We need a new lead kit for the web shop: a one-wheeled robot figure with head and arms, which kids from eight up build out of bricks and then push along the table by its body. No motor, and it needn't balance. As it rolls, at least six points of light about the head should flicker in turn, a fresh one every 25 mm or less, and something should turn on both shoulders. Eyes and arms are posed by hand. The arms must stay where they're swung, and give when knocked. Expect 0.3 m/s, with 30 N of child leaning on it.

It has to fit the bricks our customers own: 8 mm pitch, studs 4.8 across and 1.7 high, plates 3.2 and bricks 9.6 thick, round holes 4.9, cross-shaped axles 4.75 with 1.8 ribs, module 1 gears. It goes together without tools, with no more than 30 N to push a piece on an axle, in a dry winter or a damp summer. At most 260 mm tall for a child's shelf, and 250 g with its battery. Power is one 9 V block, 0.15 W at most, 30 hours of light. EN 71, ASTM F963 and EN IEC 62115 apply, and a short circuit that a child can make must do no harm.

We'll sell 100,000 a year, online only, at €49, so it has to land under €11. It ships as loose pieces in bags, and any rigid piece over 110 mm puts the carton up a postage class. A built one will fall 80 cm off a table: it may come apart, but not break. Most of our "dead toy" returns were only connected the wrong way round, so make that impossible. The maker is a general toy firm: die casting, woodwork, moulding, sewing, sheet metal, turning, printing and electronics, a toolroom that holds 0.01 mm, and the usual trade suppliers.

---

**What the push has to do**

The only drive is a child's hand. The wheel must turn something on each shoulder and switch the lights, and it has only its grip on the table to do that with. At about 205 g the robot presses down with 2 N. With a friction of 0.5 and a tyre radius of 24.8 mm, that gives 2 × 0.5 × 24.8 = 25 N mm. I estimate that the whole train needs under 20, so there is little to spare, and I keep the gearing 1 to 1.

The other load is 30 N of child on the wheel. A single leg beside the wheel would save bricks. But its axle would carry 30 N at 16.9 mm from the edge of the bearing, which is 507 N mm. A 4.75 mm cross axle has a section modulus of about 6.9 mm³, so that is 73 MPa, past the yield of acetal. With a leg on each side, each bearing takes 15 N, and its middle lies 12.1 mm from the end of the wheel's hub: 26 MPa. If the robot tips and one bearing takes it all, that doubles to 53 MPa, still under the yield. So there are two legs, each a holed brick 1 x 12.

**Three things want the centre line**

The wheel, the battery and a shaft to the head all want the middle. The tyre is 49.6 mm across. The battery is up to 48.5 mm long and can't lie across, as the legs stand 32.2 mm apart. So it stands upright above the wheel, in a box of 63.8 x 31.8 x 22.4 mm that fills the chest. The shafts go outside the legs, 32 mm from the centre.

Upright shafts need upright holes. In a holed brick the holes run square to both the studs and the length. Built studs up, no brick would offer one. So I turn the whole torso studs forward. The standing side bricks then carry the wheel's axle, two 1 x 10 cross bricks hold the upper ends of the upright shafts, and the wheel and these shafts lie at one depth.

A 12-tooth bevel gear on each end of the wheel's axle drives a shaft on each side. Each shaft ends in a 24 mm yellow pulley on the shoulder, which has no belt and is there to be seen turning. Each shaft is 129 mm long, over the postage limit as one piece, so it is two 8-module axles in a sleeve. The longest rigid pieces are then the 12-module brick and axle, at 95.8 mm.

The right shaft also drives the head. It stands 32 mm from the centre line, and two 8-tooth pinions reach only 8 mm. A 24-tooth idler fills the gap: 4 + 24 + 4 = 32. Its 7.8 mm hub lies in the 8.2 mm between the cross bricks. The crown of teeth on its upper face does nothing here. The left shaft drives only its pulley; the pinion on it meshes with nothing.

**One lamp, eight points**

Separate LEDs would each need wires and something to switch them. One fixed LED behind a turning shutter would have to flood a 15.4 mm circle, of which a 3 mm fibre end catches (3/15.4)², under 4 %. So one LED rides on a turning board and passes under eight light guides. The price is a pair of sliding contacts.

The tyre rolls 156 mm a turn and the rotor turns with it. Six outlets would give a light every 26 mm and miss the target; eight give one every 19.5 mm. The guides are soft 1.8 mm TPU, looped from the top of the unit to the neck, brows, eyes and jaw. They are about 105 mm long, so left standing they would reach some 284 mm. Looped, they top out near 233.

The board takes 15 mA: 9 V × 0.015 A = 0.135 W, and 0.55 Ah / 0.015 A = 37 hours. Current reaches the head through a twin lead with a 2 x 2 stud connector at each end. Each live stud wears a phosphor bronze cuff round a quarter of it, with the two rows turned half round from each other, so the connector finds both poles in all four positions. A bridge rectifier on the rotor's board then accepts either polarity. A resettable 0.1 A fuse guards the studs on the box, as a child can bridge them.

**Arms that give**

A rigid shoulder would pass every knock into its pin. A ball and cup would give, but costs two more tools. A cut length of corrugated PP hose, pushed over a pin at each end, bends 35° each way and needs none. The arm swings on the pin in its beam. Level, it weighs 9 g at about 60 mm, so it asks 0.09 N × 60 mm = 5 N mm. Friction ribs on the pin's springy legs should hold about 11, still to be tested. The eyes turn on ribs of the same kind and ask almost nothing.

**Fits that a child can push**

The bricks, plates, beams and connectors are ABS, which keeps its size and grips a stud by 0.08 mm. Axles and pins are acetal, which runs dry in a 4.9 mm hole and springs back. The robot takes 18 cross blocks, 22 axles and 10 bushes, so a year needs millions of small pieces, which pays for moulds. All are injection moulded, the larger ones hollow or cored to walls of about 1 to 2 mm, which saves mass and cooling time. Bricks and plates have 0.6° of draft on their sides. Holed bricks need two slides. The contacts are stamped from 0.2 mm strip. Battery, switch, lid screw, wire, hose and light guides are bought.

A cross bore that gripped along its whole length would be too stiff to push. Mine pinch the axle by 0.025 mm, or 0.0125 mm a side, on one short land. With draft alone the bore would go on pinching for 0.0125 / tan 0.6° = 1.2 mm beyond it. So right beyond the land it steps back by 0.03 mm a side, more than the tightest pinch of (0.025 + 2 × 0.01) / 2 = 0.023 mm, and only the land grips. Were that 0.5 mm long, I estimate 7 to 25 N. But the forces add up where a link goes on two axles, or an axle through two gripping pieces, at once, and 2 × 25 = 50 N is too much. So the land is 0.3 mm long, which should take 25 × 0.3 / 0.5 = 15 N at most, and about 4 N at least. That leans on the toolroom's 0.01 mm.

Nylon swells in room air by about as much as the whole grip. A nylon pinion, bored closer to suit, could need about 54 N on a 0.5 mm land once it dried out, and still 54 × 0.3 / 0.5 = 32 N on mine. So the bevel gears, which locate the shafts endwise, are acetal. The pinions, which run against the acetal idler, are PBT, which hardly swells and takes the common bore.

**Building and opening it**

The factory closes and tests the battery box, the lead and the light unit, so no child assembles a contact. The wheel, legs, shoulder posts and lower shafts are threaded aside, then pressed together with the chest plates and the battery box. The idler and the pinions are held in their gaps while their axles go in. Then come the neck, light unit, lead and face, the fibre loops, and last the arms. The battery comes out from behind, under a lid with two hooks at its lower end and a captive screw at its upper end. The battery fills the box, so the screw's boss stands outside, on the upper end wall. In a fall two ribs catch the battery's shoulder, after 0.7 mm with the longest battery, before its springs can set.

**Against the brief**

- Bricks, axles and gears of the customers' system: met on pitch, heights, studs, holes, axles and gear module. Studs of 4.88 mm in 4.8 mm sockets would grip each other, but leave the customers' 4.8 mm studs with no grip. So the studs are 4.8 mm and the sockets 4.8 - 0.08 = 4.72 mm, with the cuffs to suit; how firmly the customers' studs hold is to be tested.
- Height: met, 233 mm with the loops, and about 250 with an arm raised, of 260.
- Longest rigid piece: met, 95.8 mm of 110.
- Points of light and spacing: met, eight where six are asked, one every 19.5 mm where 25 is the limit.
- Turning on both shoulders: to be tested, as the tyre has only 25 N mm of grip against an estimated 20. The lights depend on it too. If it slips, the tyre needs a grippier rubber.
- Power: not shown. A fresh block gives about 9.6 V, or 0.144 W, so the current source must stay under 0.15 / 9.6 = 15.6 mA, and its spread has to be worked out.
- Running time: met by calculation, 37 hours of 30.
- Connection either way round: met, in all four positions. A connector set one stud to the side stays dark, though. That is still a dead toy, so it stays open: the box needs a stop on each side of its live studs.
- Mass: about 205 g estimated, to be weighed.
- 30 N on the wheel: the axle stays under its yield at 53 MPa, but the stress reverses with every turn, so its fatigue life must be worked out before release; how far the hollow tyre squashes is to be tested.
- 0.3 m/s: 115 rpm, slow for dry bearings; wear is to be tested.
- Arms and eyes: friction to be tested. The hose gives, but springs back, so only the swing holds a pose.
- No tools and a 30 N push: the child screws and glues nothing, but the push is to be tested. Two fits at once should take 2 × 15 = 30 N at most, which leaves nothing to spare and counts on the force falling with the land's length. If acetal swells more than ABS in a damp summer, the tightest pair passes 30 N; that has to be calculated, and one bore of the pair eased if so. Whether the loosest, at about 4 N, still hold is to be tested too.
- 80 cm fall, short circuit and the toy standards: to be tested. A lid that opened without a tool might not be allowed by the battery rules, and a child could bridge the poles of a battery taken out, where no fuse guards them. So a captive screw holds the lid, and changing the battery takes a screwdriver.
- Cost: not costed, so the €11 isn't shown; pieces, moulds and packing have yet to be added up. One LED, hose shoulders, no motor, dry bearings and shared pieces all serve it; the left shaft doesn't.

The gold on the sliding contacts is thin and relies on grease, so it will wear first. Thirty hours at 115 rpm are 207,000 turns; if a test shows that it doesn't last them, it must be thicker. On the shelf the robot has to lean on something.

design.py (build123d, millimetres) builds the pieces and their assembly, and ends with product, the parts list, where each made piece names the folder of its shop programs. Its other words: bodies: what moves as one, the first standing still; joins: how the copies of a body hold; joints: a tree, each at 0 in the pose drawn; holds_by: the pair that keeps a setting, or hand, or load; stops: copies that meet at the end of a range; couples: gears, screws, belts and cables; rolls: how it runs on the floor; cables: drawn only; order: each copy with the way it comes from, and how far; show: about six seconds of the product at work; stands: false if it is held, hung or bolted down; along: threaded on before the wire is fixed; bends: pressed aside as the other moves; yearly: how many are made in a year; spec: the ratings, loads, sizes and flows of such a product. Part 1 of 2:

FILE: design.py
"""One-wheeled humanoid of a construction kit: the wheel turns two shafts and the rotor of a fibre-optic light unit."""

import math
from functools import cache

from build123d import *


# ---------------------------------------------------------------- the building system's standard faces
M = 8.0  # module: pitch of studs and holes
PLAY = 0.1  # each side of a piece stands back from the grid
GRIP = 0.08  # interference of studs, and of what the factory presses in
DRAFT = 0.6
PLATE, BRICK = 3.2, 9.6
WALL, DECK = 1.54, 1.2
SOCKET = M - 2 * PLAY - 2 * WALL  # 4.72: the room for a stud of 4.8
STUD_D, STUD_H, STUD_EDGE, STUD_BORE = SOCKET + GRIP, 1.7, 0.3, 3.0
TUBE_D, TUBE_BORE = M * math.sqrt(2) - SOCKET, 4.6  # tubes under wide plates touch four studs
PEG_D = M - SOCKET  # pegs under narrow plates touch two
HOLE_D, HOLE_Z, HOLE_TUBE = 4.9, 5.8, 6.8  # pin and bearing hole
RECESS_D, RECESS_H = 6.2, 0.8  # its counterbore
AXLE_D, AXLE_RIB, AXLE_END = 4.75, 1.8, 0.6
CROSS_GRIP, CROSS_LAND, CROSS_STEP = 0.025, 0.3, 0.03  # a cross bore pinches the ribs' tips on one short land, steps clear of them beyond it, and slides with 4 to 15 N; the kit's tools hold 0.01
CROSS_D, CROSS_RIB, LEAD_IN = AXLE_D - CROSS_GRIP, AXLE_RIB + 0.02, 0.3
THICK, THIN, BEAM_W = 7.8, 3.9, 7.4
BEAM_BEND = math.degrees(math.atan2(4, 3))
BEAM_RIM, BEAM_WEB = 1.1, 2.0
STRUT_TOP, STRUT_W = 10.5, 1.2  # where the triangle's struts meet its stem
PIN_D, PIN_BORE, PIN_SLOT, PIN_ROOT = 4.78, 3.15, 1.0, 1.8
COLLAR_D, COLLAR_H = 6.0, 0.8
GATE_FLAT = HOLE_D / 2  # from a pin's axis to the flat on its collar, which keeps the gate's stub clear of the counterbore
BEAD, SHORT_BEAD, BEAD_W = 0.15, 0.05, 2.6  # a pin's beads stand so far over the hole, ramped both ways; it pulls out with about 12 N
DRAG, SHORT_DRAG = ((0.02, 3.0), (0.02, 3.8), (0.04, 5.2), (0.04, 6.4)), ((0.02, 1.7), (0.02, 2.6))  # crests of a friction pin's four ribs: height over the hole, place; 11 mN m
DIMPLE_D, DIMPLE_H = 1.4, 0.2  # on beams and cross blocks
FLANGE_D, FLANGE_H = 7.4, 1.1
WAIST_D = 6.6  # leaves a wall that fills over the ribs of the cross bore
SLIT_W, SLIT_L = 1.0, 4.8  # spring slits of bushes and cross blocks
FACE_TEETH, FACE_TOOTH_H = 16, 0.6
SHANK = 1.5 * M  # from the eye of a toggle or end connector to its end
SLEEVE_D, SLEEVE_LAND, SLEEVE_WEB = 7.2, 3.9, 1.6
SLOPE_H, SLOPE_TOE, SLOPE_HOLES = 16.0, 2.6, (0, M, 2 * M)
SLOPE_POCKET = [(4.5, 9.9), (22.4, 9.9), (22.4, 14.5), (16.3, 14.5), (4.5, 10.6)]  # coring above the holes

# ---------------------------------------------------------------- gears, pulleys and wheel
MODULE, PRESSURE, BACKLASH = 1.0, 20, 0.2
PINION_Z, PINION_SHIFT, PINION_TIP, PINION_ROOT, PINION_FACE = 8, 0.3, 5.15, 3.2, 3.8
CROWN_Z, CROWN_TIP, CROWN_ROOT, CROWN_RIM = 24, 12.55, 10.6, 9.4
CROWN_FOOT, CROWN_SPUR, CROWN_TOP = -2.2, 0.4, 2.4  # heights from the hub's middle
BEVEL_Z, BEVEL_D, BEVEL_BOSS, BEVEL_DISC = 12, 12.8, 0.3, 1.2
PULLEY_D, PULLEY_RIM, PULLEY_WEB, PULLEY_GROOVE = 24.0, 3.2, 2.2, 1.1
TYRE_D, TYRE_W, TYRE_WALL, TYRE_SHOULDER = 49.6, 28.0, 2.8, 3.0
TREAD_RINGS, TREAD_BLOCKS, TREAD_DEPTH, TREAD_GROOVE = (2.4, 7.2), 72, 0.5, 0.7
RIM_W, RIM_SEAT, RIM_LIP, RIM_WALL, RIM_HUB = 26.6, 16.6, 17.8, 1.7, 8.2
BEAD_IN, BEAD_OUT, TYRE_STRETCH = 9.8, 12.2, 0.025
HOSE_D, HOSE_L, HOSE_RIBS, HOSE_PITCH = 7.1, 12.0, 12, 0.88
HOSE_BORE, HOSE_WALL, HOSE_SEAT = 4.86, 0.2, 3.4  # as it sits: a bore of 4.5, stretched over so much of each pin

# ---------------------------------------------------------------- 9 V parts
STRIP = 0.2  # thickness of all contacts
FINGER_X, FINGER_H = M / 2 + SOCKET / 2, DECK + STUD_H - STUD_EDGE
CUFF_R, CUFF_END, CUFF_Z, CUFF_ROOT = SOCKET / 2 - STRIP, 0.7, 0.5, 1.8  # each finger is a cuff round a quarter of its stud, with two straight ends
CUFF_GRIP = 0.04  # it is sprung on the stud
SPINE, SPINE_RIB = 1.0, 1.3  # the ribs stand proud, so that the battery's steel case cannot touch the strips
BOX_H, BOX_WALL, LID = 22.4, 1.4, 1.4  # depth of the box
BOX_L, BOX_W = 8 * M - 2 * PLAY, 4 * M - 2 * PLAY
BOX_LIVE = [M * k for k in (-1.5, -0.5, 0.5, 1.5, 2.5)]  # rows of live studs
BUTTON_Y, BUTTON_Z, WELL_Z = -3.5 * M, 21.0, 18.2
GUIDE_Y, GUIDE_Z, LEG_W, LEG_HEAD = -25.6, 15.1, 3.6, 1.2  # two barbed legs keep the button between its guides
CATCH, TAB_LEAN, TAB_HEAD, WINDOW_H = 0.6, 0.15, 2.0, 2.0  # all snap tabs and their windows; the barbs are square
HOOK_X, HOOK_W, HOOK_Z = 5.6, 4.0, 7.0  # two hooks hold one end of the lid
SCREW_Y, LUG_W, LUG_HOLE, BOSS_Z = BOX_L / 2 + 1.1, 6.0, 2.2, 9.3  # a captive screw holds the other, through a lug that lies on a boss outside the box
SCREW_D, SCREW_NECK, SCREW_NECK_L, SCREW_L, SCREW_HEAD, SCREW_HEAD_H = 2.1, 1.7, 1.8, 8.0, 4.4, 1.5  # its 2.5 thread is drawn plain at the mean diameter; it is too wide to slip back through the lug
CELL_W, CELL_D, CELL_H, CELL_CASE, CELL_PITCH = 26.5, 17.5, 48.5, 46.2, 12.7  # IEC 6LR61 at its largest; it may be 2 shorter
BAY_W, BAY_D = CELL_W + 1, CELL_D + 1
CELL_Y, CELL_Z = 28.6, LID + BAY_D / 2  # middle of the battery's foot
STOP_X, STOP_Y = 11.3, CELL_Y - CELL_CASE - 0.7  # two ribs take the battery's shoulder in a knock, before its springs can set
SWITCH_W, SWITCH_H, SWITCH_OUT, SWITCH_STEM, SWITCH_TRAVEL, SWITCH_LOCK = 7.0, 7.2, 12.0, 3.0, 2.5, 1.5
SWITCH_PIN, SWITCH_ROW, SWITCH_HOLE = 2.54, 5.0, 0.9
SWITCH_Y, SWITCH_Z, STEM_SEAT = -26.6, 11.0, 2.2
FUSE_W, FUSE_Y, FUSE_T, EAR_X, EAR_Y = 28.2, (-30.3, -22.9), 1.6, 11.1, -19.0  # the board under the switch, with an ear for each strip
DOWEL_X, DOWEL_Y, DOWEL_D, PROP_X = 12.0, -27.5, 1.5, 9.6  # it is pressed on two pegs, and two props of the lid stand behind it
TAIL_X, TAIL_Y, TAIL_W = 12.6, -21.4, 1.6  # the strips' legs
TAG_W, TAG_L, TAG_HOLE = 0.7, FUSE_T + 1.2, 1.1  # solder tags of legs and battery contacts
BEND_R, BEND_K = 2 * STRIP, 0.43
CONTACT_Y, CONTACT_W, CONTACT_HEAD, CONTACT_TAGS = -24.7, 5.0, 7.0, 3.0
CONTACT_LEGS, CONTACT_BENDS = (TAG_L + 6.2, 2.4, 14.0, 0.4, 4.6, 2.8, 1.2), (90, 96, -88, -88, 0, -45)  # an S, as it sits on the longest battery
CONTACT_FREE = 13  # both loops open by so many degrees, or 3.3 in all: 1.5 N on the longest battery, 0.6 N on the shortest, 440 MPa at the stop
PLUG_H, PLUG_FLOOR, PLUG_SIDE, PLUG_BEAD = 2 * PLATE, 2.0, 1.0, 0.2
STUB_W, STUB_ROOM = 2.4, 0.6  # a groove inside each end wall of the plug takes the stub of its base's gate
LEAF_W, LEAF_L, LEAF_BEND, LEAF_Z = 2.0, 0.8, 20, 1.2  # the plug's leaves and their lead-in; they give 0.2 and press on the live studs with 1.3 N
WIRE_D, WIRE_Z, PEG_X, PEG_W, PEG_L = 1.8, 4.0, 2.45, 1.2, 3.6
UNIT_FRONT, UNIT_BACK, UNIT_H = -10.2, 15.4, 2 * M  # from the rotor's axis
OUTLETS, OUTLET_R, OUTLET_Z, OUTLET_STOP, OUTLET_SEAT = 8, 6.2, 9.4, 10.4, 2.8
OUTLET_RIBS, OUTLET_RIB_W, OUTLET_RIB_L = 3, 0.3, 1.5
SOCKET_X, SOCKET_W, CORING_Z, CORING_H = 1.5 * M, 7.2, 12.9, 2.6  # side sockets and the coring above them
ROTOR_D, ROTOR_HUB, ROTOR_END, ROTOR_FLAT = 17.4, 7.4, 6.6, 3.35
BOARD_Z, BOARD_T, DISC_Z, DISC_T = 5.0, 0.8, 8.0, 1.2
SPACER_R, SPACER_D, SPACER_ANGLES = 7.9, 1.2, (40, 165, 270)
LED_ANGLE = 180 / OUTLETS
SHOE_LEGS, SHOE_BENDS = (3.0, 9.0, 1.0), (23.5, -47)  # foot, leaf and tail of a shoe, as it sits under the ring board
SHOE_FREE = 4  # free, the leaf rises by so many degrees more: 0.7 in all, three times the rotor's end float, at 0.35 N
SHOE_FOLD, SHOE_ROOT, SHOE_CREST = 2.2, 1.6, (5.5, 6.7)  # length of its fold, width at the root, and the sides of its crest
FOLD_R = 1.5 * BEND_R  # the fold runs along the strip's grain
RAIL_Y, RAIL_L, RAIL_CATCH, HOOD_FEET = 8.0, 6.0, 10.5, (-6.5, 12.9)  # snap rails and feet of the light unit's hood
FIBRE_D, FIBRE_END, FIBRE_END_D, FIBRE_FLARE = 1.8, 12.0, 3.0, 2.5
FIBRE_SEAT, FIBRE_LAND = FIBRE_END_D - GRIP, (4.4, 5.2)  # bore of the outlets' ribs and of a land in the half pin's legs: about 5 N

# ---------------------------------------------------------------- layout: studs face forward, shafts stand at y = 0
WHEEL_Z = TYRE_D / 2
BASE_Y, TOP_Y = HOLE_Z, HOLE_Z - BRICK
SIDE_X, IDLER_X, SHAFT_X, POST_X = 2.5 * M, 2 * M, 4 * M, 6 * M
SLEEVE_Z = 92.9
WHEEL_PHASE = 180 / BEVEL_Z
NECK_X, NECK_Y = 1.5 * M, -2 * M
EYE_TILT, EYE_RANGE = 15, (-5, 120)
FLEX = {-1: 16.5, 1: -34}
FLEX_RANGE = 35
FLEX_TILT = {-1: 11, 1: -11}
SWING = {-1: -18, 1: -3.5}
FOREARM = math.degrees(math.asin(1 / 4))  # pinned four holes apart, one module off its line
HAND = 11 * M  # from the forearm's pin to the middle of the hand

UP = (Align.CENTER, Align.CENTER, Align.MIN)
DOWN = (Align.CENTER, Align.CENTER, Align.MAX)
CUT = Mode.SUBTRACT
SIDES = (-1, 1)


def row(n):
    """Height of the nth row of studs."""
    return WHEEL_Z + (n - 0.5) * M


def layer(n):
    """Depth of the face that lies n plates in front of the frame's bricks."""
    return TOP_Y - n * PLATE


def polar(r, degrees):
    return r * math.cos(math.radians(degrees)), r * math.sin(math.radians(degrees))


def grid(nx, ny):
    return [((i - (nx - 1) / 2) * M, (j - (ny - 1) / 2) * M) for i in range(nx) for j in range(ny)]


# ---------------------------------------------------------------- features that the pieces share
def outline(points):
    with BuildSketch() as sketch:
        with BuildLine():
            Polyline(*points, close=True)
        make_face()
    return sketch.sketch


def turned(points):
    """The solid of revolution of an (r, z) profile."""
    with BuildPart() as solid:
        with BuildSketch(Plane.XZ):
            add(outline(points))
        revolve(axis=Axis.Z)
    return solid.part


def rib(x0, x1, y0, y1, root, tip):
    """A drafted block that stands on the height root and narrows toward the height tip."""
    with BuildPart() as solid:
        with BuildSketch(Plane(((x0 + x1) / 2, (y0 + y1) / 2, root), (1, 0, 0), (0, 0, tip - root))):
            Rectangle(abs(x1 - x0), abs(y1 - y0))
        extrude(amount=abs(tip - root), taper=DRAFT)
    return solid.part


@cache
def stud(hollow=False):
    r, inner = STUD_D / 2, STUD_BORE / 2 * hollow
    return turned([(inner, 0), (r, 0), (r, STUD_H - STUD_EDGE), (r - STUD_EDGE * 0.6, STUD_H), (inner, STUD_H)])


@cache
def pin_hole(length):
    """Cutter for a hole with a counterbore at each end, centred on the origin."""
    r, big, end, step = HOLE_D / 2, RECESS_D / 2, length / 2 + PLAY, length / 2 - RECESS_H
    return turned([(0, -end), (big, -end), (big - 0.04, -step), (r, -step), (r, step), (big - 0.04, step), (big, end), (0, end)])


@cache
def cross(d, width):
    with BuildSketch() as sketch:
        Rectangle(2 * d, width)
        Rectangle(width, 2 * d)
        Circle(d / 2, mode=Mode.INTERSECT)
    return sketch.sketch


@cache
def cross_socket(depth, land=AXLE_END + CROSS_LAND, d=CROSS_D):
    """Cutter for a cross bore from its land at z = 0 to its mouth, which has a lead-in; in a blind bore the land reaches past the axle's round end."""
    r, flank, draft = d / 2, CROSS_RIB / 2, (depth - land) * math.tan(math.radians(DRAFT))
    side = [(flank, 0), (flank, land), (flank + draft, depth)]
    with BuildPart() as bore:
        with BuildSketch(Plane.XZ, Plane.YZ):
            add(outline(side + [(-x, z) for x, z in side[::-1]]))
        extrude(amount=M / 2, both=True)
        add(turned([(0, 0), (r, 0), (r, land), (r + CROSS_STEP, land), (r + CROSS_STEP + draft, depth), (0, depth)]), mode=Mode.INTERSECT)
        with Locations(Location((0, 0, depth), (180, 0, 0))):
            Cone(1.3 + 2 * LEAD_IN, 1.0, 3 * LEAD_IN, align=UP)
    return bore.part


@cache
def cross_hole(length, d=CROSS_D):
    """Cutter for a cross bore right through, with its land at the origin."""
    with BuildPart() as bore:
        with Locations(Rotation(0, 0, 0), Rotation(180, 0, 0)):
            add(cross_socket(length / 2, CROSS_LAND / 2, d))
    return bore.part


def dimple():
    """Cutter for a shallow dish in a face that looks up from z = 0."""
    r = (DIMPLE_D**2 / 4 + DIMPLE_H**2) / (2 * DIMPLE_H)
    with BuildPart() as cutter:
        with Locations((0, 0, r - DIMPLE_H)):
            Sphere(r, rotation=(90, 0, 0))
    return cutter.part


@cache
def face_teeth(inner, outer):
    """A ring of teeth about z = 0 that meshes with its own flipped copy."""
    step = 360 / FACE_TEETH
    with BuildPart() as teeth:
        for z, share in ((-FACE_TOOTH_H / 2, 0.32), (FACE_TOOTH_H / 2 - 0.05, 0.16)):
            with BuildSketch(Plane.XY.offset(z)):
                add(outline([polar(r, step * (0.25 + way * share)) for r, way in ((inner, -1), (outer, -1), (outer, 1), (inner, 1))]))
        tooth = loft(ruled=True, mode=Mode.PRIVATE)
        with PolarLocations(0, FACE_TEETH):
            add(tooth)
    return teeth.part


@cache
def notched_flange():
    with BuildSketch() as sketch:
        Circle(FLANGE_D / 2)
        with PolarLocations(M / math.sqrt(2), 4, 45):
            Circle(SOCKET / 2 + PLAY, mode=CUT)
    return sketch.sketch


# ---------------------------------------------------------------- plates
def plate(shape, studs, tubes=(), pegs=(), hollow=False):
    with BuildSketch() as room:
        add(shape)
        offset(amount=-WALL, kind=Kind.INTERSECTION)
    with BuildPart() as part:
        extrude(shape, amount=PLATE, dir=(0, 0, 1), taper=DRAFT)
        extrude(room.sketch, amount=PLATE - DECK, dir=(0, 0, 1), mode=CUT)
        with BuildSketch():
            for at in tubes:
                with Locations(at):
                    Circle(TUBE_D / 2)
                    Circle(TUBE_BORE / 2, mode=CUT)
            for at in pegs:
                with Locations(at):
                    Circle(PEG_D / 2)
        extrude(amount=PLATE - DECK)
        with Locations(*[(x, y, PLATE) for x, y in studs]):
            add(stud(hollow))
    return part.part


def footprint(nx, ny):
    with BuildSketch() as sketch:
        Rectangle(nx * M - 2 * PLAY, ny * M - 2 * PLAY)
    return sketch.sketch


def plain_plate(nx, ny):
    if ny == 1:
        return plate(footprint(nx, 1), grid(nx, 1), pegs=grid(nx - 1, 1))
    return plate(footprint(nx, ny), grid(nx, ny), tubes=grid(nx - 1, ny - 1))


def make_plate_1x2():
    return plain_plate(2, 1)


def make_plate_1x4():
    return plain_plate(4, 1)


def make_plate_1x6():
    return plain_plate(6, 1)


def make_plate_1x8():
    return plain_plate(8, 1)


def make_plate_2x3():
    return plain_plate(3, 2)


def make_plate_2x6():
    return plain_plate(6, 2)


def make_jumper_plate():
    return plate(footprint(2, 1), [(0, 0)], pegs=[(0, 0)], hollow=True)


def make_corner_plate():
    edge, knee = 1.5 * M - PLAY, M / 2
    shape = outline([(-edge, -edge), (-knee - PLAY, -edge), (edge, knee + PLAY), (edge, edge), (-edge, edge)])
    return plate(shape, [(x, y) for x, y in grid(3, 3) if x <= y], tubes=[(x, y) for x, y in grid(2, 2) if x <= y])


def make_wing_plate_right():
    wide, long = 2 * M - PLAY, 4 * M - PLAY
    shape = outline([(-wide, -long), (-M - PLAY, -long), (-M - PLAY, M - long), (wide, long), (-wide, long)])
    inside = lambda x, y: -M + (y + 3 * M) * 3 / 7 - x  # room between a point and the raked edge
    studs = [(x, y) for x, y in grid(4, 8) if x < -M or inside(x, y) > 3]
    return plate(shape, studs, tubes=[(x, y) for x, y in grid(3, 7) if inside(x, y) > 6])


def make_wing_plate_left():
    with BuildPart() as part:
        add(make_wing_plate_right())
        mirror(about=Plane.YZ, mode=Mode.REPLACE)
    return part.part


# ---------------------------------------------------------------- holed bricks
def brick_room(n, holes, height):
    """The hollow under a holed brick: straight where studs grip it, drafted above, less the tubes round the holes and their pegs."""
    long, seat = (n - 1) * M + SOCKET, PLATE - DECK
    r, lean = HOLE_TUBE / 2, height * math.tan(math.radians(DRAFT))
    with BuildPart() as room:
        Box(long, SOCKET, seat, align=UP)
        add(rib(-long / 2, long / 2, -SOCKET / 2, SOCKET / 2, seat, HOLE_Z if n == 1 else height - DECK))
        with BuildSketch(Plane.XZ):
            with Locations(*[(x, HOLE_Z) for x in holes]):
                Circle(r)
                add(outline([(-r, 0), (r, 0), (r + lean, height), (-r - lean, height)]))
        extrude(amount=M / 2, both=True, mode=CUT)
        if n > 1:
            with Locations(*grid(n - 1, 1)):
                Cylinder(PEG_D / 2, seat, align=UP, mode=CUT)
                with Locations((0, 0, seat)):
                    Cone(PEG_D / 2, PEG_D / 2 + 0.2, height, align=UP, mode=CUT)
    return room.part


def brick_holes(n):
    return [x for x, _ in grid(max(n - 1, 1), 1)]


def holed_brick(n):
    holes = brick_holes(n)
    with BuildPart() as part:
        extrude(footprint(n, 1), amount=BRICK, taper=DRAFT)
        add(brick_room(n, holes, BRICK), mode=CUT)
        with Locations(*[Location((x, 0, HOLE_Z), (90, 0, 0)) for x in holes]):
            add(pin_hole(THICK), mode=CUT)
        with Locations(*[(x, y, BRICK) for x, y in grid(n, 1)]):
            add(stud(hollow=True))
    return part.part


def make_brick_1x1():
    return holed_brick(1)


def make_brick_1x2():
    return holed_brick(2)


def make_brick_1x10():
    return holed_brick(10)


def make_brick_1x12():
    return holed_brick(12)


def make_slope_brick():
    end, holes = 3 * M - PLAY, SLOPE_HOLES
    with BuildSketch(Plane.XZ) as sky:
        add(outline([(-end, SLOPE_TOE), (2 * M, SLOPE_H), (2 * M, 3 * M), (-end, 3 * M)]))
    with BuildPart() as room:
        add(brick_room(6, holes, BRICK))
        with Locations((0, 0, -DECK)):
            add(extrude(sky.sketch, amount=M, both=True, mode=Mode.PRIVATE), mode=CUT)
    with BuildPart() as part:
        extrude(footprint(6, 1), amount=SLOPE_H, taper=DRAFT)
        extrude(sky.sketch, amount=M, both=True, mode=CUT)
        add(room.part, mode=CUT)
        for s in SIDES:
            with BuildSketch(Plane.XZ.offset(s * BEAM_WEB / 2)):
                add(outline(SLOPE_POCKET))
            extrude(amount=s * M, taper=-DRAFT, mode=CUT)
        with Locations(*[Location((x, 0, HOLE_Z), (90, 0, 0)) for x in holes]):
            add(pin_hole(THICK), mode=CUT)
        with Locations((2.5 * M, 0, SLOPE_H)):
            add(stud(hollow=True))
    return part.part


# ---------------------------------------------------------------- beams
def bars(paths, width):
    with BuildSketch() as sketch:
        for a, b in paths:
            SlotCenterPoint((Vector(a) + Vector(b)) / 2, b, width)
    return sketch.sketch


def beam(shape, paths, thickness, round_holes, cross_holes):
    """A beam about z = 0, cored from both faces between its holes. cross_holes: (x, y, angle)."""
    depth, thick = (thickness - BEAM_WEB) / 2, thickness > THIN
    taper, boss = 2 * DRAFT * thick, BEAM_W / 2 + (0.1 if thick else -0.2)
    with BuildPart() as coring:
        extrude(bars(paths, BEAM_W - 2 * BEAM_RIM), amount=depth, dir=(0, 0, -1), taper=taper)
        with Locations(*round_holes, *[at[:2] for at in cross_holes]):
            Cone(boss + PLAY, boss, depth, align=DOWN, mode=CUT)
        if thick:
            extrude(bars(paths, BEAM_WEB), amount=depth, dir=(0, 0, -1), taper=-taper, mode=CUT)
    with BuildPart() as part:
        extrude(shape, amount=thickness / 2, both=True, taper=taper)
        for s in SIDES:
            with Locations((0, 0, s * thickness / 2)):
                add(coring.part if s > 0 else mirror(coring.part, Plane.XY, mode=Mode.PRIVATE), mode=CUT)
        with Locations(*round_holes):
            add(pin_hole(thickness), mode=CUT)
        with Locations(*[Location((x, y), turn) for x, y, turn in cross_holes]):
            add(cross_hole(thickness), mode=CUT)
    return part.part


def thin_link(n):
    holes = grid(n, 1)
    paths = [(holes[0], holes[-1])]
    return beam(bars(paths, BEAM_W), paths, THIN, holes[1:-1], [(*holes[0], 0), (*holes[-1], 0)])


def make_link_3():
    return thin_link(3)


def make_link_4():
    return thin_link(4)


def make_triangle():
    paths, r = [((-2 * M, 0), (2 * M, 0)), ((0, 0), (0, 2 * M))], BEAM_W / 2
    foot = Vector(2 * M, 0) + Vector(*polar(r - 0.05, 63))
    with BuildSketch() as shape:
        add(bars(paths, BEAM_W))
        for s in SIDES:
            add(outline([(s * foot.X, foot.Y), (s * (r - 1), STRUT_TOP + 0.5), (s * (r - 1), STRUT_TOP + 0.5 - STRUT_W), (s * foot.X, foot.Y - STRUT_W)][::s]))
    return beam(shape.sketch, paths, THIN, [(-2 * M, 0), (0, 0), (2 * M, 0), (0, M), (0, 2 * M)], [(-M, 0, 0), (M, 0, 0)])


def make_bent_beam():
    """The corner hole is the origin; the long leg runs along +x."""
    long = [(k * M, 0) for k in range(6)]
    short = [polar(k * M, 180 - BEAM_BEND) for k in range(1, 4)]
    paths = [(long[0], long[-1]), (long[0], short[-1])]
    with BuildPart() as part:
        add(beam(bars(paths, BEAM_W), paths, THICK, long[:-1] + short[:-1], [(*long[-1], 0), (*short[-1], -BEAM_BEND)]))
        with Locations(Location((3.5 * M, BEAM_W / 2, 0), (-90, 0, 0))):
            add(dimple(), mode=CUT)
    return part.part


# ---------------------------------------------------------------- axles and pins
def cross_bar(start, end):
    r, nose = AXLE_D / 2, AXLE_D / 2 - AXLE_END
    with BuildPart() as bar:
        with BuildSketch(Plane.XZ):
            with Locations((0, start)):
                blank = Rectangle(r, end - start, align=(Align.MIN, Align.MIN))
            fillet(blank.vertices().group_by(Axis.X)[-1], r - nose)
        revolve(axis=Axis.Z)
        with BuildSketch(Plane.XY.offset(start)):
            add(cross(M, AXLE_RIB))
        extrude(amount=end - start, mode=Mode.INTERSECT)
    return bar.part


def axle(n):
    return cross_bar(PLAY - n * M / 2, n * M / 2 - PLAY)


def make_axle_2():
    return axle(2)


def make_axle_3():
    return axle(3)


def make_axle_4():
    return axle(4)


def make_axle_6():
    return axle(6)


def make_axle_8():
    return axle(8)


def make_axle_12():
    return axle(12)


@cache
def pin_end(length, drag=None):
    """Half a pin from its collar at z = 0: a split tube with a bead on the middle of each leg, which clicks into the far counterbore and cams out again."""
    r, bore, tip, step = PIN_D / 2, PIN_BORE / 2, length - PLAY, length - PLAY - RECESS_H
    bead, root = (BEAD, PIN_ROOT) if length == M else (SHORT_BEAD, PLAY)
    lip = HOLE_D / 2 + bead
    with BuildPart() as beads:
        add(turned([(r - 0.2, step), (r, step), (lip, step + 0.25), (lip, step + 0.4), (r - 0.1, tip), (r - 0.2, tip)]))
        Box(M, BEAD_W, 2 * M, mode=Mode.INTERSECT)
    with BuildPart() as end:
        add(turned([(bore, 0), (COLLAR_D / 2, 0), (COLLAR_D / 2, COLLAR_H), (r, COLLAR_H), (r, step + 0.4), (r - 0.1, tip), (bore, tip)]))
        add(beads.part)
        if drag:
            add(friction_ribs(*drag))
        with BuildSketch(Plane.XZ):
            with Locations((0, length)):
                SlotOverall(2 * (length - root), PIN_SLOT, rotation=90)
        extrude(amount=M, both=True, mode=CUT)
    return end.part


def friction_ribs(*heights):
    """Two ribs on each leg of a pin, which the leg's spring presses against the hole; they rise toward the tip as the leg bends away."""
    crest, foot = [(HOLE_D / 2 + over, z) for over, z in heights], PIN_D / 2 - 0.05
    with BuildPart() as ribs:
        add(turned([(foot, crest[0][1] - 0.4), *crest, (foot, crest[-1][1] + 0.4)]))
        with GridLocations(2 * polar(HOLE_D / 2, 45)[0], 1, 2, 1):
            Box(0.5, M, 2 * M, mode=Mode.INTERSECT)
    return ribs.part


def gate_flat():
    """Cutter for the flat on a pin's collar."""
    with BuildPart() as cutter:
        with Locations((GATE_FLAT, 0, 0)):
            Box(M, M, 2 * COLLAR_H, align=(Align.MIN, Align.CENTER, Align.CENTER))
    return cutter.part


def two_ended_pin(length, drag):
    with BuildPart() as part:
        add(pin_end(M, DRAG))
        add(pin_end(length, drag), rotation=(0, 180, 0))
        add(gate_flat(), mode=CUT)
    return part.part


def make_friction_pin():
    return two_ended_pin(M, DRAG)


def make_short_pin():
    return two_ended_pin(M / 2, SHORT_DRAG)


def make_half_pin():
    bore, seat, (start, end) = PIN_BORE / 2, FIBRE_SEAT / 2, FIBRE_LAND
    with BuildPart() as land:
        add(turned([(bore + 0.05, start - 0.6), (seat, start), (seat, end), (bore + 0.05, end + 0.6)]))
        Box(PIN_SLOT, M, 2 * M, mode=CUT)
    with BuildPart() as part:
        add(pin_end(M))
        add(gate_flat(), mode=CUT)
        add(stud(), rotation=(0, 180, 0))
        Cylinder(bore, 2 * M, mode=CUT)
        add(land.part)
    return part.part


def pin_with_axle(n, drag=None):
    with BuildPart() as part:
        add(pin_end(M, drag))
        add(gate_flat(), mode=CUT)
        Cylinder(PIN_BORE / 2, DECK, align=UP)
        add(cross_bar(PLAY - n * M, COLLAR_H))
    return part.part


def make_axle_pin():
    return pin_with_axle(1)


def make_long_axle_pin():
    return pin_with_axle(2, DRAG)  # its friction end holds an eye where it is set


# ---------------------------------------------------------------- bushes and connectors
def slit():
    """Cutter for the two spring slits beside a cross bore that runs along z."""
    with BuildPart() as cutter:
        with BuildSketch(Plane.YZ):
            SlotOverall(SLIT_L, SLIT_W, rotation=90)
        extrude(amount=M / 2, both=True)
    return cutter.part


def make_bush():
    with BuildPart() as part:
        Cylinder(WAIST_D / 2, THICK)
        with Locations((0, 0, -THICK / 2)):
            Cylinder(FLANGE_D / 2, FLANGE_H, align=UP)
        with BuildSketch(Plane.XY.offset(THICK / 2)):
            add(notched_flange())
        extrude(amount=-FLANGE_H)
        add(cross_hole(THICK), mode=CUT)
        add(slit(), mode=CUT)
    return part.part


def make_half_bush():
    r, waist, end, top = FLANGE_D / 2, WAIST_D / 2, THIN / 2, THIN / 2 - FACE_TOOTH_H
    with BuildPart() as part:
        add(turned([(0, -end), (r, -end), (r, 0.9 - end), (waist, -0.5), (waist, -0.1), (r, top - 0.9), (r, top), (0, top)]))
        with Locations((0, 0, top + FACE_TOOTH_H / 2)):
            add(face_teeth(CROSS_D / 2 + 0.2, r - 0.05))
        with Locations((0, 0, -FACE_TOOTH_H / 2)):
            add(cross_hole(THIN - FACE_TOOTH_H), mode=CUT)
    return part.part


def make_cross_block():
    """Cross bore along z at the origin, pin hole along x one module away."""
    half, gap, r = THICK / 2, THICK / 2 - FLANGE_H, FLANGE_D / 2
    with BuildPart() as waist:
        for s in SIDES:
            add(rib(-gap, gap, -M, M, s * half, 0))
        with Locations((0, M)):
            add(turned([(0, -half), (half - 0.2, -half), (half - 0.15, 0), (half - 0.2, half), (0, half)]), mode=CUT)
    with BuildPart() as part:
        with BuildSketch(Plane.YZ):
            SlotCenterPoint((0, 0), (M, 0), THICK)
        extrude(amount=half, both=True, taper=DRAFT)
        with Locations(Rotation(0, 90, 0)):
            add(waist.part, mode=CUT)
        with BuildSketch():
            Circle(r)
            add(outline([(r, 0), (half, half), (half, 2 * M), (-half, 2 * M), (-half, half), (-r, 0)]))
        extrude(amount=M, both=True, mode=Mode.INTERSECT)
        with BuildSketch():
            Circle(WAIST_D / 2)
            Rectangle(WALL, M - half + 1.5, align=(Align.CENTER, Align.MIN))
        extrude(amount=gap + 0.2, both=True)
        add(cross_hole(THICK), mode=CUT)
        add(slit(), mode=CUT)
        with Locations(Location((0, M, 0), (0, 90, 0))):
            add(pin_hole(THICK), mode=CUT)
        with Locations((0, M - 1, half)):
            add(dimple(), mode=CUT)
    return part.part


def make_toggle():
    """Half an eye along +x with teeth at x = 0; the shank runs along z."""
    r, start, end = THICK / 2, M / 2, SHANK - PLAY - FACE_TOOTH_H
    with BuildPart() as part:
        with BuildSketch(Plane.YZ.offset(FACE_TOOTH_H / 2)):
            Circle(r)
        extrude(amount=THIN - FACE_TOOTH_H / 2, taper=DRAFT)
        with Locations(Rotation(0, -90, 0)):
            add(face_teeth(HOLE_D / 2 + 0.1, r - 0.05))
        with Locations((0, 0, start)):
            Cylinder(WAIST_D / 2, end - start, align=UP)
            Box(WAIST_D, WAIST_D - 0.4, FLANGE_H, align=UP)
        with Locations((FACE_TOOTH_H / 2, 0, start)):
            Box(WAIST_D / 2 - FACE_TOOTH_H / 2, WAIST_D - 0.4, start - 1, align=(Align.MIN, Align.CENTER, Align.MAX))
        with Locations((0, 0, end)):
            Cylinder(FLANGE_D / 2, FLANGE_H, align=DOWN)
        with Locations((0, 0, end + FACE_TOOTH_H / 2)):
            add(face_teeth(CROSS_D / 2 + 0.2, FLANGE_D / 2 - 0.05))
        with Locations((0, 0, start)):
            add(cross_socket(end - start), mode=CUT)
        with Locations((0, 0, M)):
            Box(M, SLIT_W, SLIT_L - 1.2, mode=CUT)
        with Locations(Rotation(0, 90, 0)):
            add(pin_hole(THICK), mode=CUT)
    return part.part


def make_end_connector():
    """Pin hole along x at the origin, a stud in front and behind, the shank along z."""
    half, end = THICK / 2, SHANK - PLAY
    with BuildPart() as part:
        with BuildSketch(Plane.YZ):
            RectangleRounded(THICK, THICK, 1.5)
        extrude(amount=half, both=True, taper=2 * DRAFT)
        for s in SIDES:
            with Locations(Location((0, s * (half - PLAY), 0), (-90 * s, 0, 0))):
                add(stud())
        with Locations((0, 0, half - 0.5)):
            Cylinder(FLANGE_D / 2, FLANGE_H + 0.5, align=UP)
            Cylinder(WAIST_D / 2, end - half, align=UP)
        with BuildSketch(Plane.XY.offset(end)):
            add(notched_flange())
        extrude(amount=-FLANGE_H)
        with Locations((0, 0, M)):
            add(slit(), mode=CUT)
        with Locations((0, 0, M / 2)):
            add(cross_socket(end - M / 2), mode=CUT)
        with Locations(Rotation(0, 90, 0)):
            add(pin_hole(THICK), mode=CUT)
    return part.part


def make_sleeve():
    end = M - PLAY
    with BuildPart() as part:
        Cylinder(SLEEVE_D / 2, 2 * end)
        with Locations(*[(0, 0, k * M / 2) for k in (-1, 0, 1)]):
            Cylinder(SLEEVE_D / 2 + 0.25, 0.6)
        extrude(cross(2 * M, SLEEVE_LAND), amount=M, both=True, mode=Mode.INTERSECT)
        with Locations(*[Location((0, 0, s * SLEEVE_WEB / 2), (90 - 90 * s, 0, 0)) for s in SIDES]):
            add(cross_socket(end - SLEEVE_WEB / 2), mode=CUT)
    return part.part


# ---------------------------------------------------------------- gears, pulley and wheel
def flank(teeth, shift, root, tip):
    """(radius, half angle in degrees) up one involute flank."""
    pitch, phi = MODULE * teeth / 2, math.radians(PRESSURE)
    base, involute = pitch * math.cos(phi), lambda a: math.tan(a) - a
    half = (MODULE * (math.pi / 2 + 2 * shift * math.tan(phi)) - BACKLASH / 2) / (2 * pitch) + involute(phi)
    low = max(base, root)
    radii = [low + (tip - low) * k / 4 for k in range(5)]
    return [(r, math.degrees(half - involute(math.acos(base / r)))) for r in radii]


def tooth(teeth, shift, root, tip):
    """One tooth along +x; below the base circle its sides run straight."""
    side = [polar(r, a) for r, a in flank(teeth, shift, root, tip)]
    other, (_, wide) = [(x, -y) for x, y in side], side[0]
    foot = math.sqrt(root**2 - wide**2) - 0.3
    with BuildSketch() as sketch:
        with BuildLine():
            Spline(*other)
            Line(other[-1], side[-1])
            Spline(*side[::-1])
            Polyline(side[0], (foot, wide), (foot, -wide), other[0])
        make_face()
    return sketch.sketch


def make_pinion():
    with BuildPart() as part:
        with BuildSketch():
            Circle(PINION_ROOT)
            with PolarLocations(0, PINION_Z):
                add(tooth(PINION_Z, PINION_SHIFT, PINION_ROOT, PINION_TIP))
        extrude(amount=PINION_FACE / 2, both=True)
        Cylinder(PINION_ROOT, THICK)
        add(cross_hole(THICK), mode=CUT)
    return part.part


def make_crown_gear():
    web = CROWN_FOOT + WALL
    with BuildPart() as crest:
        with BuildSketch(Plane.XY.offset(CROWN_SPUR)):
            add(outline([(CROWN_RIM + 0.3, -0.7), (CROWN_TIP - 0.2, -0.4), (CROWN_TIP - 0.2, 0.4), (CROWN_RIM + 0.3, 0.7)]))
        with BuildSketch(Plane.XY.offset(CROWN_TOP)):
            add(outline([(CROWN_RIM + 0.9, -0.25), (CROWN_TIP - 0.5, -0.2), (CROWN_TIP - 0.5, 0.2), (CROWN_RIM + 0.9, 0.25)]))
        loft(ruled=True)
    with BuildPart() as part:
        with BuildSketch(Plane.XY.offset(CROWN_FOOT)):
            Circle(CROWN_ROOT)
            with PolarLocations(0, CROWN_Z):
                add(tooth(CROWN_Z, -PINION_SHIFT, CROWN_ROOT, CROWN_TIP))
        extrude(amount=CROWN_SPUR - CROWN_FOOT)
        with Locations((0, 0, web)):
            Cylinder(CROWN_RIM, M, align=UP, mode=CUT)
        with PolarLocations(0, CROWN_Z):
            add(crest.part)
        with PolarLocations(6.6, 4, 45):
            Cylinder(1.6, M, mode=CUT)
        add(turned([(0, -THICK / 2), (WAIST_D / 2, -THICK / 2), (FLANGE_D / 2, CROWN_FOOT), (FLANGE_D / 2, web), (WAIST_D / 2, THICK / 2), (0, THICK / 2)]))
        for plane in (Plane.XZ, Plane.YZ):
            with BuildSketch(plane):
                add(outline([(-7.5, web), (7.5, web), (3.8, THICK / 2 - 0.3), (-3.8, THICK / 2 - 0.3)]))
            extrude(amount=DECK / 2, both=True)
        add(cross_hole(THICK), mode=CUT)
    return part.part


def make_bevel_gear():
    """The back lies at z = 0 and the apex of the pitch cone one module above it."""
    pitch = MODULE * BEVEL_Z / 2
    back = pitch * math.sqrt(2)  # radius of the equivalent spur gear on the back cone
    shape = tooth(BEVEL_Z * math.sqrt(2), 0, back - 1.25 * MODULE, back + 0.9 * MODULE)
    heel = Plane((0, 0, M - 2 * pitch), (1, 0, 1), (-1, 0, 1)) * shape
    with BuildPart() as one:
        loft([heel.faces()[0].scale(k, about=(0, 0, M)) for k in (1.3, 0.55)], ruled=True)
        with Locations((0, 0, BEVEL_DISC - PLAY)):
            Cylinder(BEVEL_D / 2 - PLAY, THIN - BEVEL_DISC + PLAY, align=UP, mode=Mode.INTERSECT)
    root = math.tan(math.pi / 4 - math.atan(1.25 * MODULE / back))
    with BuildPart() as part:
        add(turned([(0, 0), (FLANGE_D / 2, 0), (FLANGE_D / 2, BEVEL_BOSS), (BEVEL_D / 2, BEVEL_BOSS), (BEVEL_D / 2, BEVEL_DISC),
                    ((M - BEVEL_DISC) * root, BEVEL_DISC), ((M - THIN) * root, THIN), (0, THIN)]))
        with PolarLocations(0, BEVEL_Z):
            add(one.part)
        with Locations((0, 0, THIN / 2)):
            add(cross_hole(THIN), mode=CUT)
    return part.part


def make_pulley():
    r, hub = PULLEY_D / 2, FLANGE_D / 2
    half = [(0, THIN / 2), (hub, THIN / 2), (hub, PULLEY_WEB / 2), (r - 1.3, PULLEY_WEB / 2), (r - 1, PULLEY_RIM / 2), (r - 0.2, PULLEY_RIM / 2), (r, PULLEY_RIM / 2 - 0.3), (r, PULLEY_RIM / 2 - 0.7), (r - PULLEY_GROOVE, 0.3)]
    with BuildPart() as part:
        add(turned([(x, -z) for x, z in half] + half[::-1]))
        with PolarLocations(M, 6):
            Cylinder(HOLE_D / 2, M, mode=CUT)
        add(cross_hole(THIN), mode=CUT)
    return part.part


def make_rim():
    end, inner, hub = RIM_W / 2, RIM_SEAT - RIM_WALL, M - PLAY
    half = [(0, hub), (RIM_HUB / 2 - 0.2, hub), (RIM_HUB / 2, WALL / 2), (inner - 0.2, WALL / 2), (inner, BEAD_OUT - 0.4), (RIM_SEAT, end), (RIM_LIP, end), (RIM_LIP, BEAD_OUT),
            (RIM_SEAT, BEAD_OUT), (RIM_SEAT, BEAD_IN), (RIM_LIP, BEAD_IN - 0.1), (RIM_LIP, BEAD_IN - 1.1), (RIM_SEAT, BEAD_IN - 1.2)]
    with BuildPart() as part:
        add(turned([(x, -z) for x, z in half] + half[::-1]))
        for s in SIDES:
            with PolarLocations(0, 6):
                add(rib(RIM_HUB / 2 - 0.4, inner + 0.3, -DECK / 2, DECK / 2, 0, s * M / 2))  # spokes
        with PolarLocations(10, 6, 30):
            Cylinder(HOLE_D / 2, M, mode=CUT)
        add(cross_hole(2 * hub), mode=CUT)
    return part.part


def make_tyre():
    r, end, seat, sag = TYRE_D / 2, TYRE_W / 2, RIM_SEAT * (1 - TYRE_STRETCH), 0.6
    half = [(0, end), (RIM_LIP + 0.05, end), (RIM_LIP + 0.05, BEAD_OUT), (seat, BEAD_OUT), (seat, BEAD_IN), (RIM_LIP + 0.3, BEAD_IN), (RIM_LIP + 2, end - TYRE_WALL),
            (r - TYRE_WALL - 1.5, end - TYRE_WALL), (r - TYRE_WALL - 0.3, end - TYRE_WALL - 1.5), (r - TYRE_WALL, TREAD_RINGS[0])]
    floor = lambda z: r - TREAD_DEPTH - sag * (z / end) ** 2
    with BuildPart() as grooves:  # a long and a short groove on each shoulder
        for k, start in enumerate((TREAD_RINGS[1] + 1, TREAD_RINGS[1] + 2.5)):
            with BuildSketch(Plane.XZ.rotated((0, 0, k * 360 / TREAD_BLOCKS))):
                for s in SIDES:
                    add(outline([(x, s * z) for x, z in ((r + 1, start), (r + 1, end + 1), (r - 4.6, end + 1), (floor(end), end - 2.5), (floor(end), start))][::s]))
            extrude(amount=TREAD_GROOVE / 2, both=True)
    with BuildPart() as part:
        with BuildSketch(Plane.XZ) as section:
            with BuildLine():
                ThreePointArc((r - sag, -end), (r, 0), (r - sag, end))
                Polyline((r - sag, end), (RIM_LIP + 1.5, end), (RIM_LIP, end - 0.7), (0, end - 0.7), (0, 0.7 - end), (RIM_LIP, 0.7 - end), (RIM_LIP + 1.5, -end), (r - sag, -end))
            make_face()
            fillet(section.vertices().sort_by(Axis.X)[-2:], TYRE_SHOULDER)
            add(outline([(x, -z) for x, z in half] + half[::-1]), mode=CUT)
            for z in (s * z for z in TREAD_RINGS for s in SIDES):
                add(outline([(floor(z), z - 0.25), (r + 1, z - 0.7), (r + 1, z + 0.7), (floor(z), z + 0.25)]), mode=CUT)
        revolve(axis=Axis.Z)
        with PolarLocations(0, TREAD_BLOCKS // 2, 90 / TREAD_BLOCKS):
            add(grooves.part, mode=CUT, clean=False)
    return part.part


def hose(bend):
    """A cut length of thin corrugated tube along x, bent about z between its two pins; the origin is where the two straight ends' axes meet."""
    half, end = HOSE_L / 2 - HOSE_SEAT, HOSE_L / 2 - PLAY
    radius = half / math.tan(math.radians(bend) / 2)

    def station(x):
        bent = min(max(x, -half), half)
        return Pos(-half, radius) * Rot(0, 0, bend * (bent + half) / (2 * half)) * Pos(x - bent, -radius) * Rot(0, 90, 0)

    def skin(crest, trough, floor, mouth):
        middles = [(k - (HOSE_RIBS - 1) / 2) * HOSE_PITCH for k in range(HOSE_RIBS)]
        rings = [(-end, crest), *[(x + along, d) for x in middles for along, d in ((-mouth, crest), (-floor, trough), (floor, trough), (mouth, crest))], (end, crest)]
        return [station(x) * Face(Wire.make_circle(d / 2)) for x, d in rings]

    with BuildPart() as part:
        loft(skin(HOSE_D, HOSE_BORE + 2 * HOSE_WALL, 0.12, 0.19), ruled=True)
        loft(skin(HOSE_D - 2 * HOSE_WALL, HOSE_BORE, 0.27, 0.34), ruled=True, mode=CUT)
    return part.part


def make_hose_left():
    return hose(-FLEX[-1])


def make_hose_right():
    return hose(FLEX[1])


# ---------------------------------------------------------------- battery box
def cuff_ring(section):
    """An (r, z) section drawn round a live stud at the origin, from its +x side to its -y side, with a straight end at each."""
    face = Plane.XZ * outline(section)
    with BuildPart() as ring:
        extrude(face, amount=CUFF_END, dir=(0, 1, 0))
        revolve(face.rotate(Axis.Z, -90), Axis.Z, 90)
        extrude(face.rotate(Axis.Z, -90), amount=CUFF_END, dir=(-1, 0, 0))
    return ring.part


def live_studs(rows, z):
    """The left row is the right one turned half round, so that a plug finds both poles in each of its four positions."""
    return [Location((s * M / 2, y, z), 90 - 90 * s) for s in SIDES for y in rows]


def finger_slots(rows, deck, from_front=False):
    """Cutter for the cuffs' seats: each lies on its stud, which backs it. The deck is cored from behind, inside the cuff, or from the front, outside it."""
    back, r, far, near, top = CUFF_R + CUFF_GRIP / 2, CUFF_R + STRIP, CUFF_R + 0.8, CUFF_R - 0.8, DECK + STUD_H
    lean = DECK * math.tan(math.radians(DRAFT))
    foot = [(back, 0), (far, 0)] if from_front else [(back, DECK), (near + lean, DECK - CUFF_Z), (near, 0), (r, 0), (r - lean, DECK), (far, DECK)]
    inner, outer, high = (back, far, top) if from_front else (near, r, CUFF_Z)
    with BuildPart() as one:
        add(cuff_ring([(far, top), (back, top), *foot]))
        with Locations((inner, 0, 0)):  # the root is gripped by its edge
            Box(outer - inner, CUFF_ROOT - GRIP / 2, high, align=Align.MIN)
    with BuildPart() as cutter:
        with Locations(*live_studs(rows, deck - DECK)):
            add(one.part)
    return cutter.part


def strip_ribs(rows, under):
    """Ribs under a deck that hold a contact's spine against the outer side of its slots."""
    with BuildPart() as ribs:
        with Locations(*[(s * (FINGER_X - STRIP + GRIP / 2 - DECK / 2), y, under) for s in SIDES for y in rows]):
            Box(DECK, 2.4, SPINE_RIB, align=DOWN)
    return ribs.part


def cuffs(rows):
    """The fingers of the right row of live studs, standing on the deck's underside z = 0."""
    with BuildPart() as one:
        add(cuff_ring([(CUFF_R, CUFF_Z), (CUFF_R + STRIP, CUFF_Z), (CUFF_R + STRIP, FINGER_H), (CUFF_R, FINGER_H)]))
        with Locations((CUFF_R, 0, 0)):
            Box(STRIP, CUFF_ROOT, CUFF_Z, align=Align.MIN)
    with BuildPart() as fingers:
        with Locations(*[(M / 2, y) for y in rows]):
            add(one.part)
    return fingers.part

def make_box():
    wide, long, under = BOX_W / 2, BOX_L / 2, BOX_H - DECK
    well, edge, peg = M + PLAY, BUTTON_Y + M / 2 + PLAY, (DOWEL_D + GRIP) / 2
    with BuildPart() as part:
        add(rib(-wide, wide, -long, long, 0, BOX_H))
        add(rib(BOX_WALL - wide, wide - BOX_WALL, BOX_WALL - long, long - BOX_WALL, 0, under), mode=CUT)
        with Locations((0, edge, WELL_Z)):
            Box(2 * well, 2 * M, M, align=(Align.CENTER, Align.MAX, Align.MIN), mode=CUT)
        add(strip_ribs([y + M / 2 for y in BOX_LIVE[:-1]], under))
        for s in SIDES:
            # guide of the button, seat and peg of the board, guide of the strip's leg, and stop of the battery
            add(rib(s * well, s * (well + DECK), 1 - long, GUIDE_Y, under, GUIDE_Z))
            add(rib(s * (DOWEL_X - DECK), s * (wide - 0.6), DOWEL_Y - 1, DOWEL_Y + 1, under, SWITCH_Z))
            with Locations((s * DOWEL_X, DOWEL_Y, SWITCH_Z)):
                add(turned([(0, 0), (peg, 0), (peg, -FUSE_T), (peg - LEAD_IN, -FUSE_T - 2 * LEAD_IN), (0, -FUSE_T - 2 * LEAD_IN)]))
            add(rib(s * STOP_X, s * (wide - 0.6), TAIL_Y - STRIP / 2 - DECK, TAIL_Y - STRIP / 2, under, under - M / 2))
            add(rib(s * STOP_X, s * (wide - 0.6), STOP_Y - BOX_WALL, STOP_Y, under, SWITCH_Z))
            # ribs that locate the battery and seat the lid
            add(rib(s * M - 0.7, s * M + 0.7, CELL_Y, long - 1, under, LID))
            for y in (-1.5 * M, 2.5 * M):
                add(rib(s * BAY_W / 2, s * (wide - 0.6), y - 0.7, y + 0.7, under, LID))
                add(rib(s * (M + DECK), s * (wide - 0.6), y - 0.7, y + 0.7, under, LID + BAY_D))
        for x, s, width, z in LID_TABS:
            with Locations((x, s * long, z - PLAY / 2)):
                Box(width + 0.4, 4 * BOX_WALL, WINDOW_H, align=UP, mode=CUT)
        # notch for the lid's lug, and the boss of its screw
        add(rib(-LUG_W / 2 - 2 * PLAY, LUG_W / 2 + 2 * PLAY, long - 2, long + 1, 0, LID), mode=CUT)
        add(rib(-LUG_W / 2, LUG_W / 2, long - 1, SCREW_Y + LUG_W / 2, LID, BOSS_Z))
        with Locations((0, SCREW_Y, 0)):
            Cylinder((SCREW_D - GRIP) / 2, 2 * M, align=UP, mode=CUT)
        with Locations(*[(x, y, BOX_H) for x, y in grid(4, 8) if abs(x) > M or y > BUTTON_Y]):
            add(stud())
        add(finger_slots(BOX_LIVE, BOX_H), mode=CUT)
    return part.part


def snap_tab(face, root, catch, width, head=TAB_HEAD):
    """A tapered tab that stands on z = root and leans out to y = face, where its square barb begins at z = catch."""
    foot, tip, top = face - TAB_LEAN, face + CATCH, catch + head
    with BuildPart() as tab:
        with BuildSketch(Plane.YZ):
            add(outline([(foot - 1.3, root), (foot, root), (face, catch), (tip, catch), (tip - 0.05, catch + 0.3), (face - 0.1, top), (face - 0.85, top)]))
        extrude(amount=width / 2, both=True)
        add(rib(-width / 2, width / 2, face - 2, face + 2, root, top), mode=Mode.INTERSECT)
    return tab.part


def tab_notch(face, width):
    """Cutter for the notch in front of a tab's foot, through which the mould's core reaches the barb."""
    with BuildPart() as cutter:
        with Locations((0, face - TAB_LEAN, 0)):
            Box(width + 1, 1, M, align=(Align.CENTER, Align.MIN, Align.CENTER))
    return cutter.part


LID_TAB = BOX_L / 2 - BOX_WALL - 2 * PLAY
LID_TABS = [(-HOOK_X, -1, HOOK_W, HOOK_Z), (HOOK_X, -1, HOOK_W, HOOK_Z)]  # x, end of the box, width, height of the barb


def make_box_lid():
    wide, long = BOX_W / 2 - BOX_WALL - PLAY, BOX_L / 2 - BOX_WALL - PLAY
    with BuildPart() as part:
        Box(2 * wide, 2 * long, LID, align=UP)
        with Locations((0, SCREW_Y, 0)):
            Box(LUG_W, LUG_W, LID, align=UP)
            Cylinder(LUG_HOLE / 2, LID, align=UP, mode=CUT)
        for x, s, width, z in LID_TABS:  # the hooks swing clear as the screwed end is lifted
            with Locations(Location((x, 0, 0), 90 - 90 * s)):
                add(tab_notch(LID_TAB, width), mode=CUT)
                add(snap_tab(LID_TAB, LID, z, width))
        for s in SIDES:
            add(rib(s * PROP_X - DECK / 2, s * PROP_X + DECK / 2, SWITCH_Y - 2, SWITCH_Y + 2, LID, SWITCH_Z - FUSE_T - PLAY))
    return part.part


def make_lid_screw():
    """It runs along z from the underside of its head; its neck turns in the lug's hole."""
    head, neck, thread = SCREW_HEAD / 2, SCREW_NECK / 2, SCREW_D / 2
    with BuildPart() as part:
        add(turned([(0, -SCREW_HEAD_H), (head - 0.5, -SCREW_HEAD_H), (head, 0.6 - SCREW_HEAD_H), (head, 0), (neck, 0), (neck, SCREW_NECK_L),
                    (thread, SCREW_NECK_L), (thread, SCREW_L - 0.8), (0.4, SCREW_L), (0, SCREW_L)]))
        with BuildSketch(Plane.XY.offset(-SCREW_HEAD_H)):
            add(cross(2.4, 0.6))
        extrude(amount=0.9, mode=CUT)
    return part.part


LEG_L = BUTTON_Z - GUIDE_Z + 2 * PLAY


def make_button():
    roof = SWITCH_Z + SWITCH_OUT - BUTTON_Z
    with BuildPart() as part:
        extrude(footprint(2, 1), amount=PLATE, taper=DRAFT)
        with Locations((0, -M / 2, 0)):
            Box(1.4 * M, 3.4, 2, align=UP)
        with Locations(*grid(2, 1)):
            with Locations((0, 0, PLATE)):
                add(stud())
        with GridLocations(M + 1.2, 1, 2, 1):
            Box(3.6, SOCKET, PLATE - DECK, align=UP, mode=CUT)
        with Locations(*[Rotation(180, 0, 90 * s) for s in SIDES]):
            add(snap_tab(M - PLAY + TAB_LEAN, 0, LEG_L, LEG_W, LEG_HEAD))
        with Locations((0, SWITCH_Y - BUTTON_Y, roof - STEM_SEAT)):
            Box(SWITCH_STEM + 1.8, SWITCH_STEM + 1.8, DECK, align=UP)
            Box(SWITCH_STEM - GRIP, SWITCH_STEM - GRIP, STEM_SEAT, align=UP, mode=CUT)
    return part.part


def tag(at, root):
    """Points round a pointed solder tag that hangs from the height root, from left to right."""
    half, tip = TAG_W / 2, root - TAG_L
    return [(at - half, root), (at - half, tip + 0.5), (at - 0.15, tip), (at + 0.15, tip), (at + half, tip + 0.5), (at + half, root)]


TAIL_FOLD = TAIL_Y + STRIP / 2 + BEND_R  # where a strip's spine ends and turns outward
TAIL_DROP = SWITCH_Z - BOX_H + DECK
TAIL = [(TAIL_X - TAIL_W / 2, -SPINE), (TAIL_X - TAIL_W / 2, TAIL_DROP), *tag(TAIL_X, TAIL_DROP), (TAIL_X + TAIL_W / 2, TAIL_DROP), (TAIL_X + TAIL_W / 2, 0)]


def box_strip(s):
    """A spine under the right row of studs, and a leg that stands on the board; the left strip is turned half round, so its leg is at the other end."""
    fold, end, knee = s * TAIL_FOLD, s * (BOX_LIVE[-1] + 2), FINGER_X + BEND_R
    with BuildPart() as part:
        with BuildSketch(Plane.XY.offset(-SPINE)):
            with Locations((knee, fold)):
                Circle(BEND_R + STRIP)
                Circle(BEND_R, mode=CUT)
                Rectangle(1, 1, align=(Align.MAX, Align.MAX if s > 0 else Align.MIN), mode=Mode.INTERSECT)
            with Locations((FINGER_X - STRIP / 2, (fold + end) / 2)):
                Rectangle(STRIP, abs(end - fold))
        extrude(amount=SPINE)
        with BuildSketch(Plane.XZ.offset(-s * TAIL_Y)):
            add(outline([(knee, 0), (knee, -SPINE), *TAIL]))
        extrude(amount=STRIP / 2, both=True)
        add(cuffs([s * y for y in BOX_LIVE]))
    return part.part


def make_box_strip_left():
    return box_strip(-1)


def make_box_strip_right():
    return box_strip(1)


def allowance(degrees, radius=BEND_R, k=BEND_K):
    """Length of strip that a bend takes."""
    return math.radians(abs(degrees)) * (radius + k * STRIP)


def bent_side(legs, bends, first=0):
    """Side view of a strip that runs along x from the origin, its underside on y = 0, from its leg first on; positive bends turn up."""
    at, heading, middle = Vector(0, STRIP / 2), 0, BEND_R + STRIP / 2
    with BuildSketch() as sketch:
        with BuildLine() as path:
            for k, (leg, bend) in enumerate(zip(legs, (*bends, 0))):
                mode = Mode.ADD if k >= first else Mode.PRIVATE
                at = Line(at, at + Vector(*polar(leg, heading)), mode=mode) @ 1
                if bend:
                    at = JernArc(at, polar(1, heading), middle, bend, mode=mode) @ 1
                    heading += bend
        trace(path.line.edges(), STRIP)
    return sketch.sketch


CONTACT_FOOT = [(x, y) for y, x in [(-CONTACT_W / 2, TAG_L), *tag(-CONTACT_TAGS / 2, TAG_L), *tag(CONTACT_TAGS / 2, TAG_L), (CONTACT_W / 2, TAG_L)]]


def make_battery_contact():
    """It stands on two tags in the board; its head is wide enough to bridge the battery's hollow terminal."""
    with BuildPart() as part:
        for first, width in ((0, CONTACT_W), (len(CONTACT_LEGS) - 2, CONTACT_HEAD)):
            with BuildSketch(Plane.XZ):
                add(bent_side(CONTACT_LEGS, CONTACT_BENDS, first))
            extrude(amount=width / 2, both=True)
        with BuildSketch():
            add(outline([*CONTACT_FOOT, (-1, CONTACT_W), (-1, -CONTACT_W)]))
        extrude(amount=2 * STRIP, both=True, mode=CUT)
    return part.part


def make_battery():
    with BuildPart() as part:
        Box(CELL_W, CELL_D, CELL_CASE, align=UP)
        fillet(part.edges().filter_by(Axis.Z), 2.2)
        with Locations((CELL_PITCH / 2, 0, CELL_CASE)):
            Cylinder(2.9, CELL_H - CELL_CASE, align=UP)  # plus
        with BuildSketch(Plane.XY.offset(CELL_CASE)):
            with Locations((-CELL_PITCH / 2, 0)):
                RegularPolygon(4.3, 6)  # minus
                Circle(3.0, mode=CUT)
        extrude(amount=CELL_H - CELL_CASE)
    return part.part


def make_switch_body():
    with BuildPart() as part:
        Box(SWITCH_W, SWITCH_W, SWITCH_H, align=UP)
        with Locations((0, 0, SWITCH_H)):
            Box(SWITCH_STEM + 0.2, SWITCH_STEM + 0.2, 3, mode=CUT)
        with Locations((0, 0, SWITCH_H - 0.7)):
            Box(SWITCH_STEM + 1.2, SWITCH_STEM + 1.2, SWITCH_TRAVEL + 1.05, align=DOWN, mode=CUT)
        with GridLocations(SWITCH_PIN, SWITCH_ROW, 3, 2):
            Box(0.6, 0.3, 3.5, align=DOWN)
    return part.part


def make_switch_stem():
    with BuildPart() as part:
        with Locations((0, 0, SWITCH_H - 1.75)):
            Box(SWITCH_STEM + 1, SWITCH_STEM + 1, 1, align=UP)
            Box(SWITCH_STEM, SWITCH_STEM, SWITCH_OUT - SWITCH_H + 1.75, align=UP)
    return part.part


# holes of the board, the plus pole's on the right first
SWITCH_PINS = [(s * SWITCH_ROW / 2, SWITCH_Y - k * SWITCH_PIN) for s in (1, -1) for k in (-1, 0, 1)]
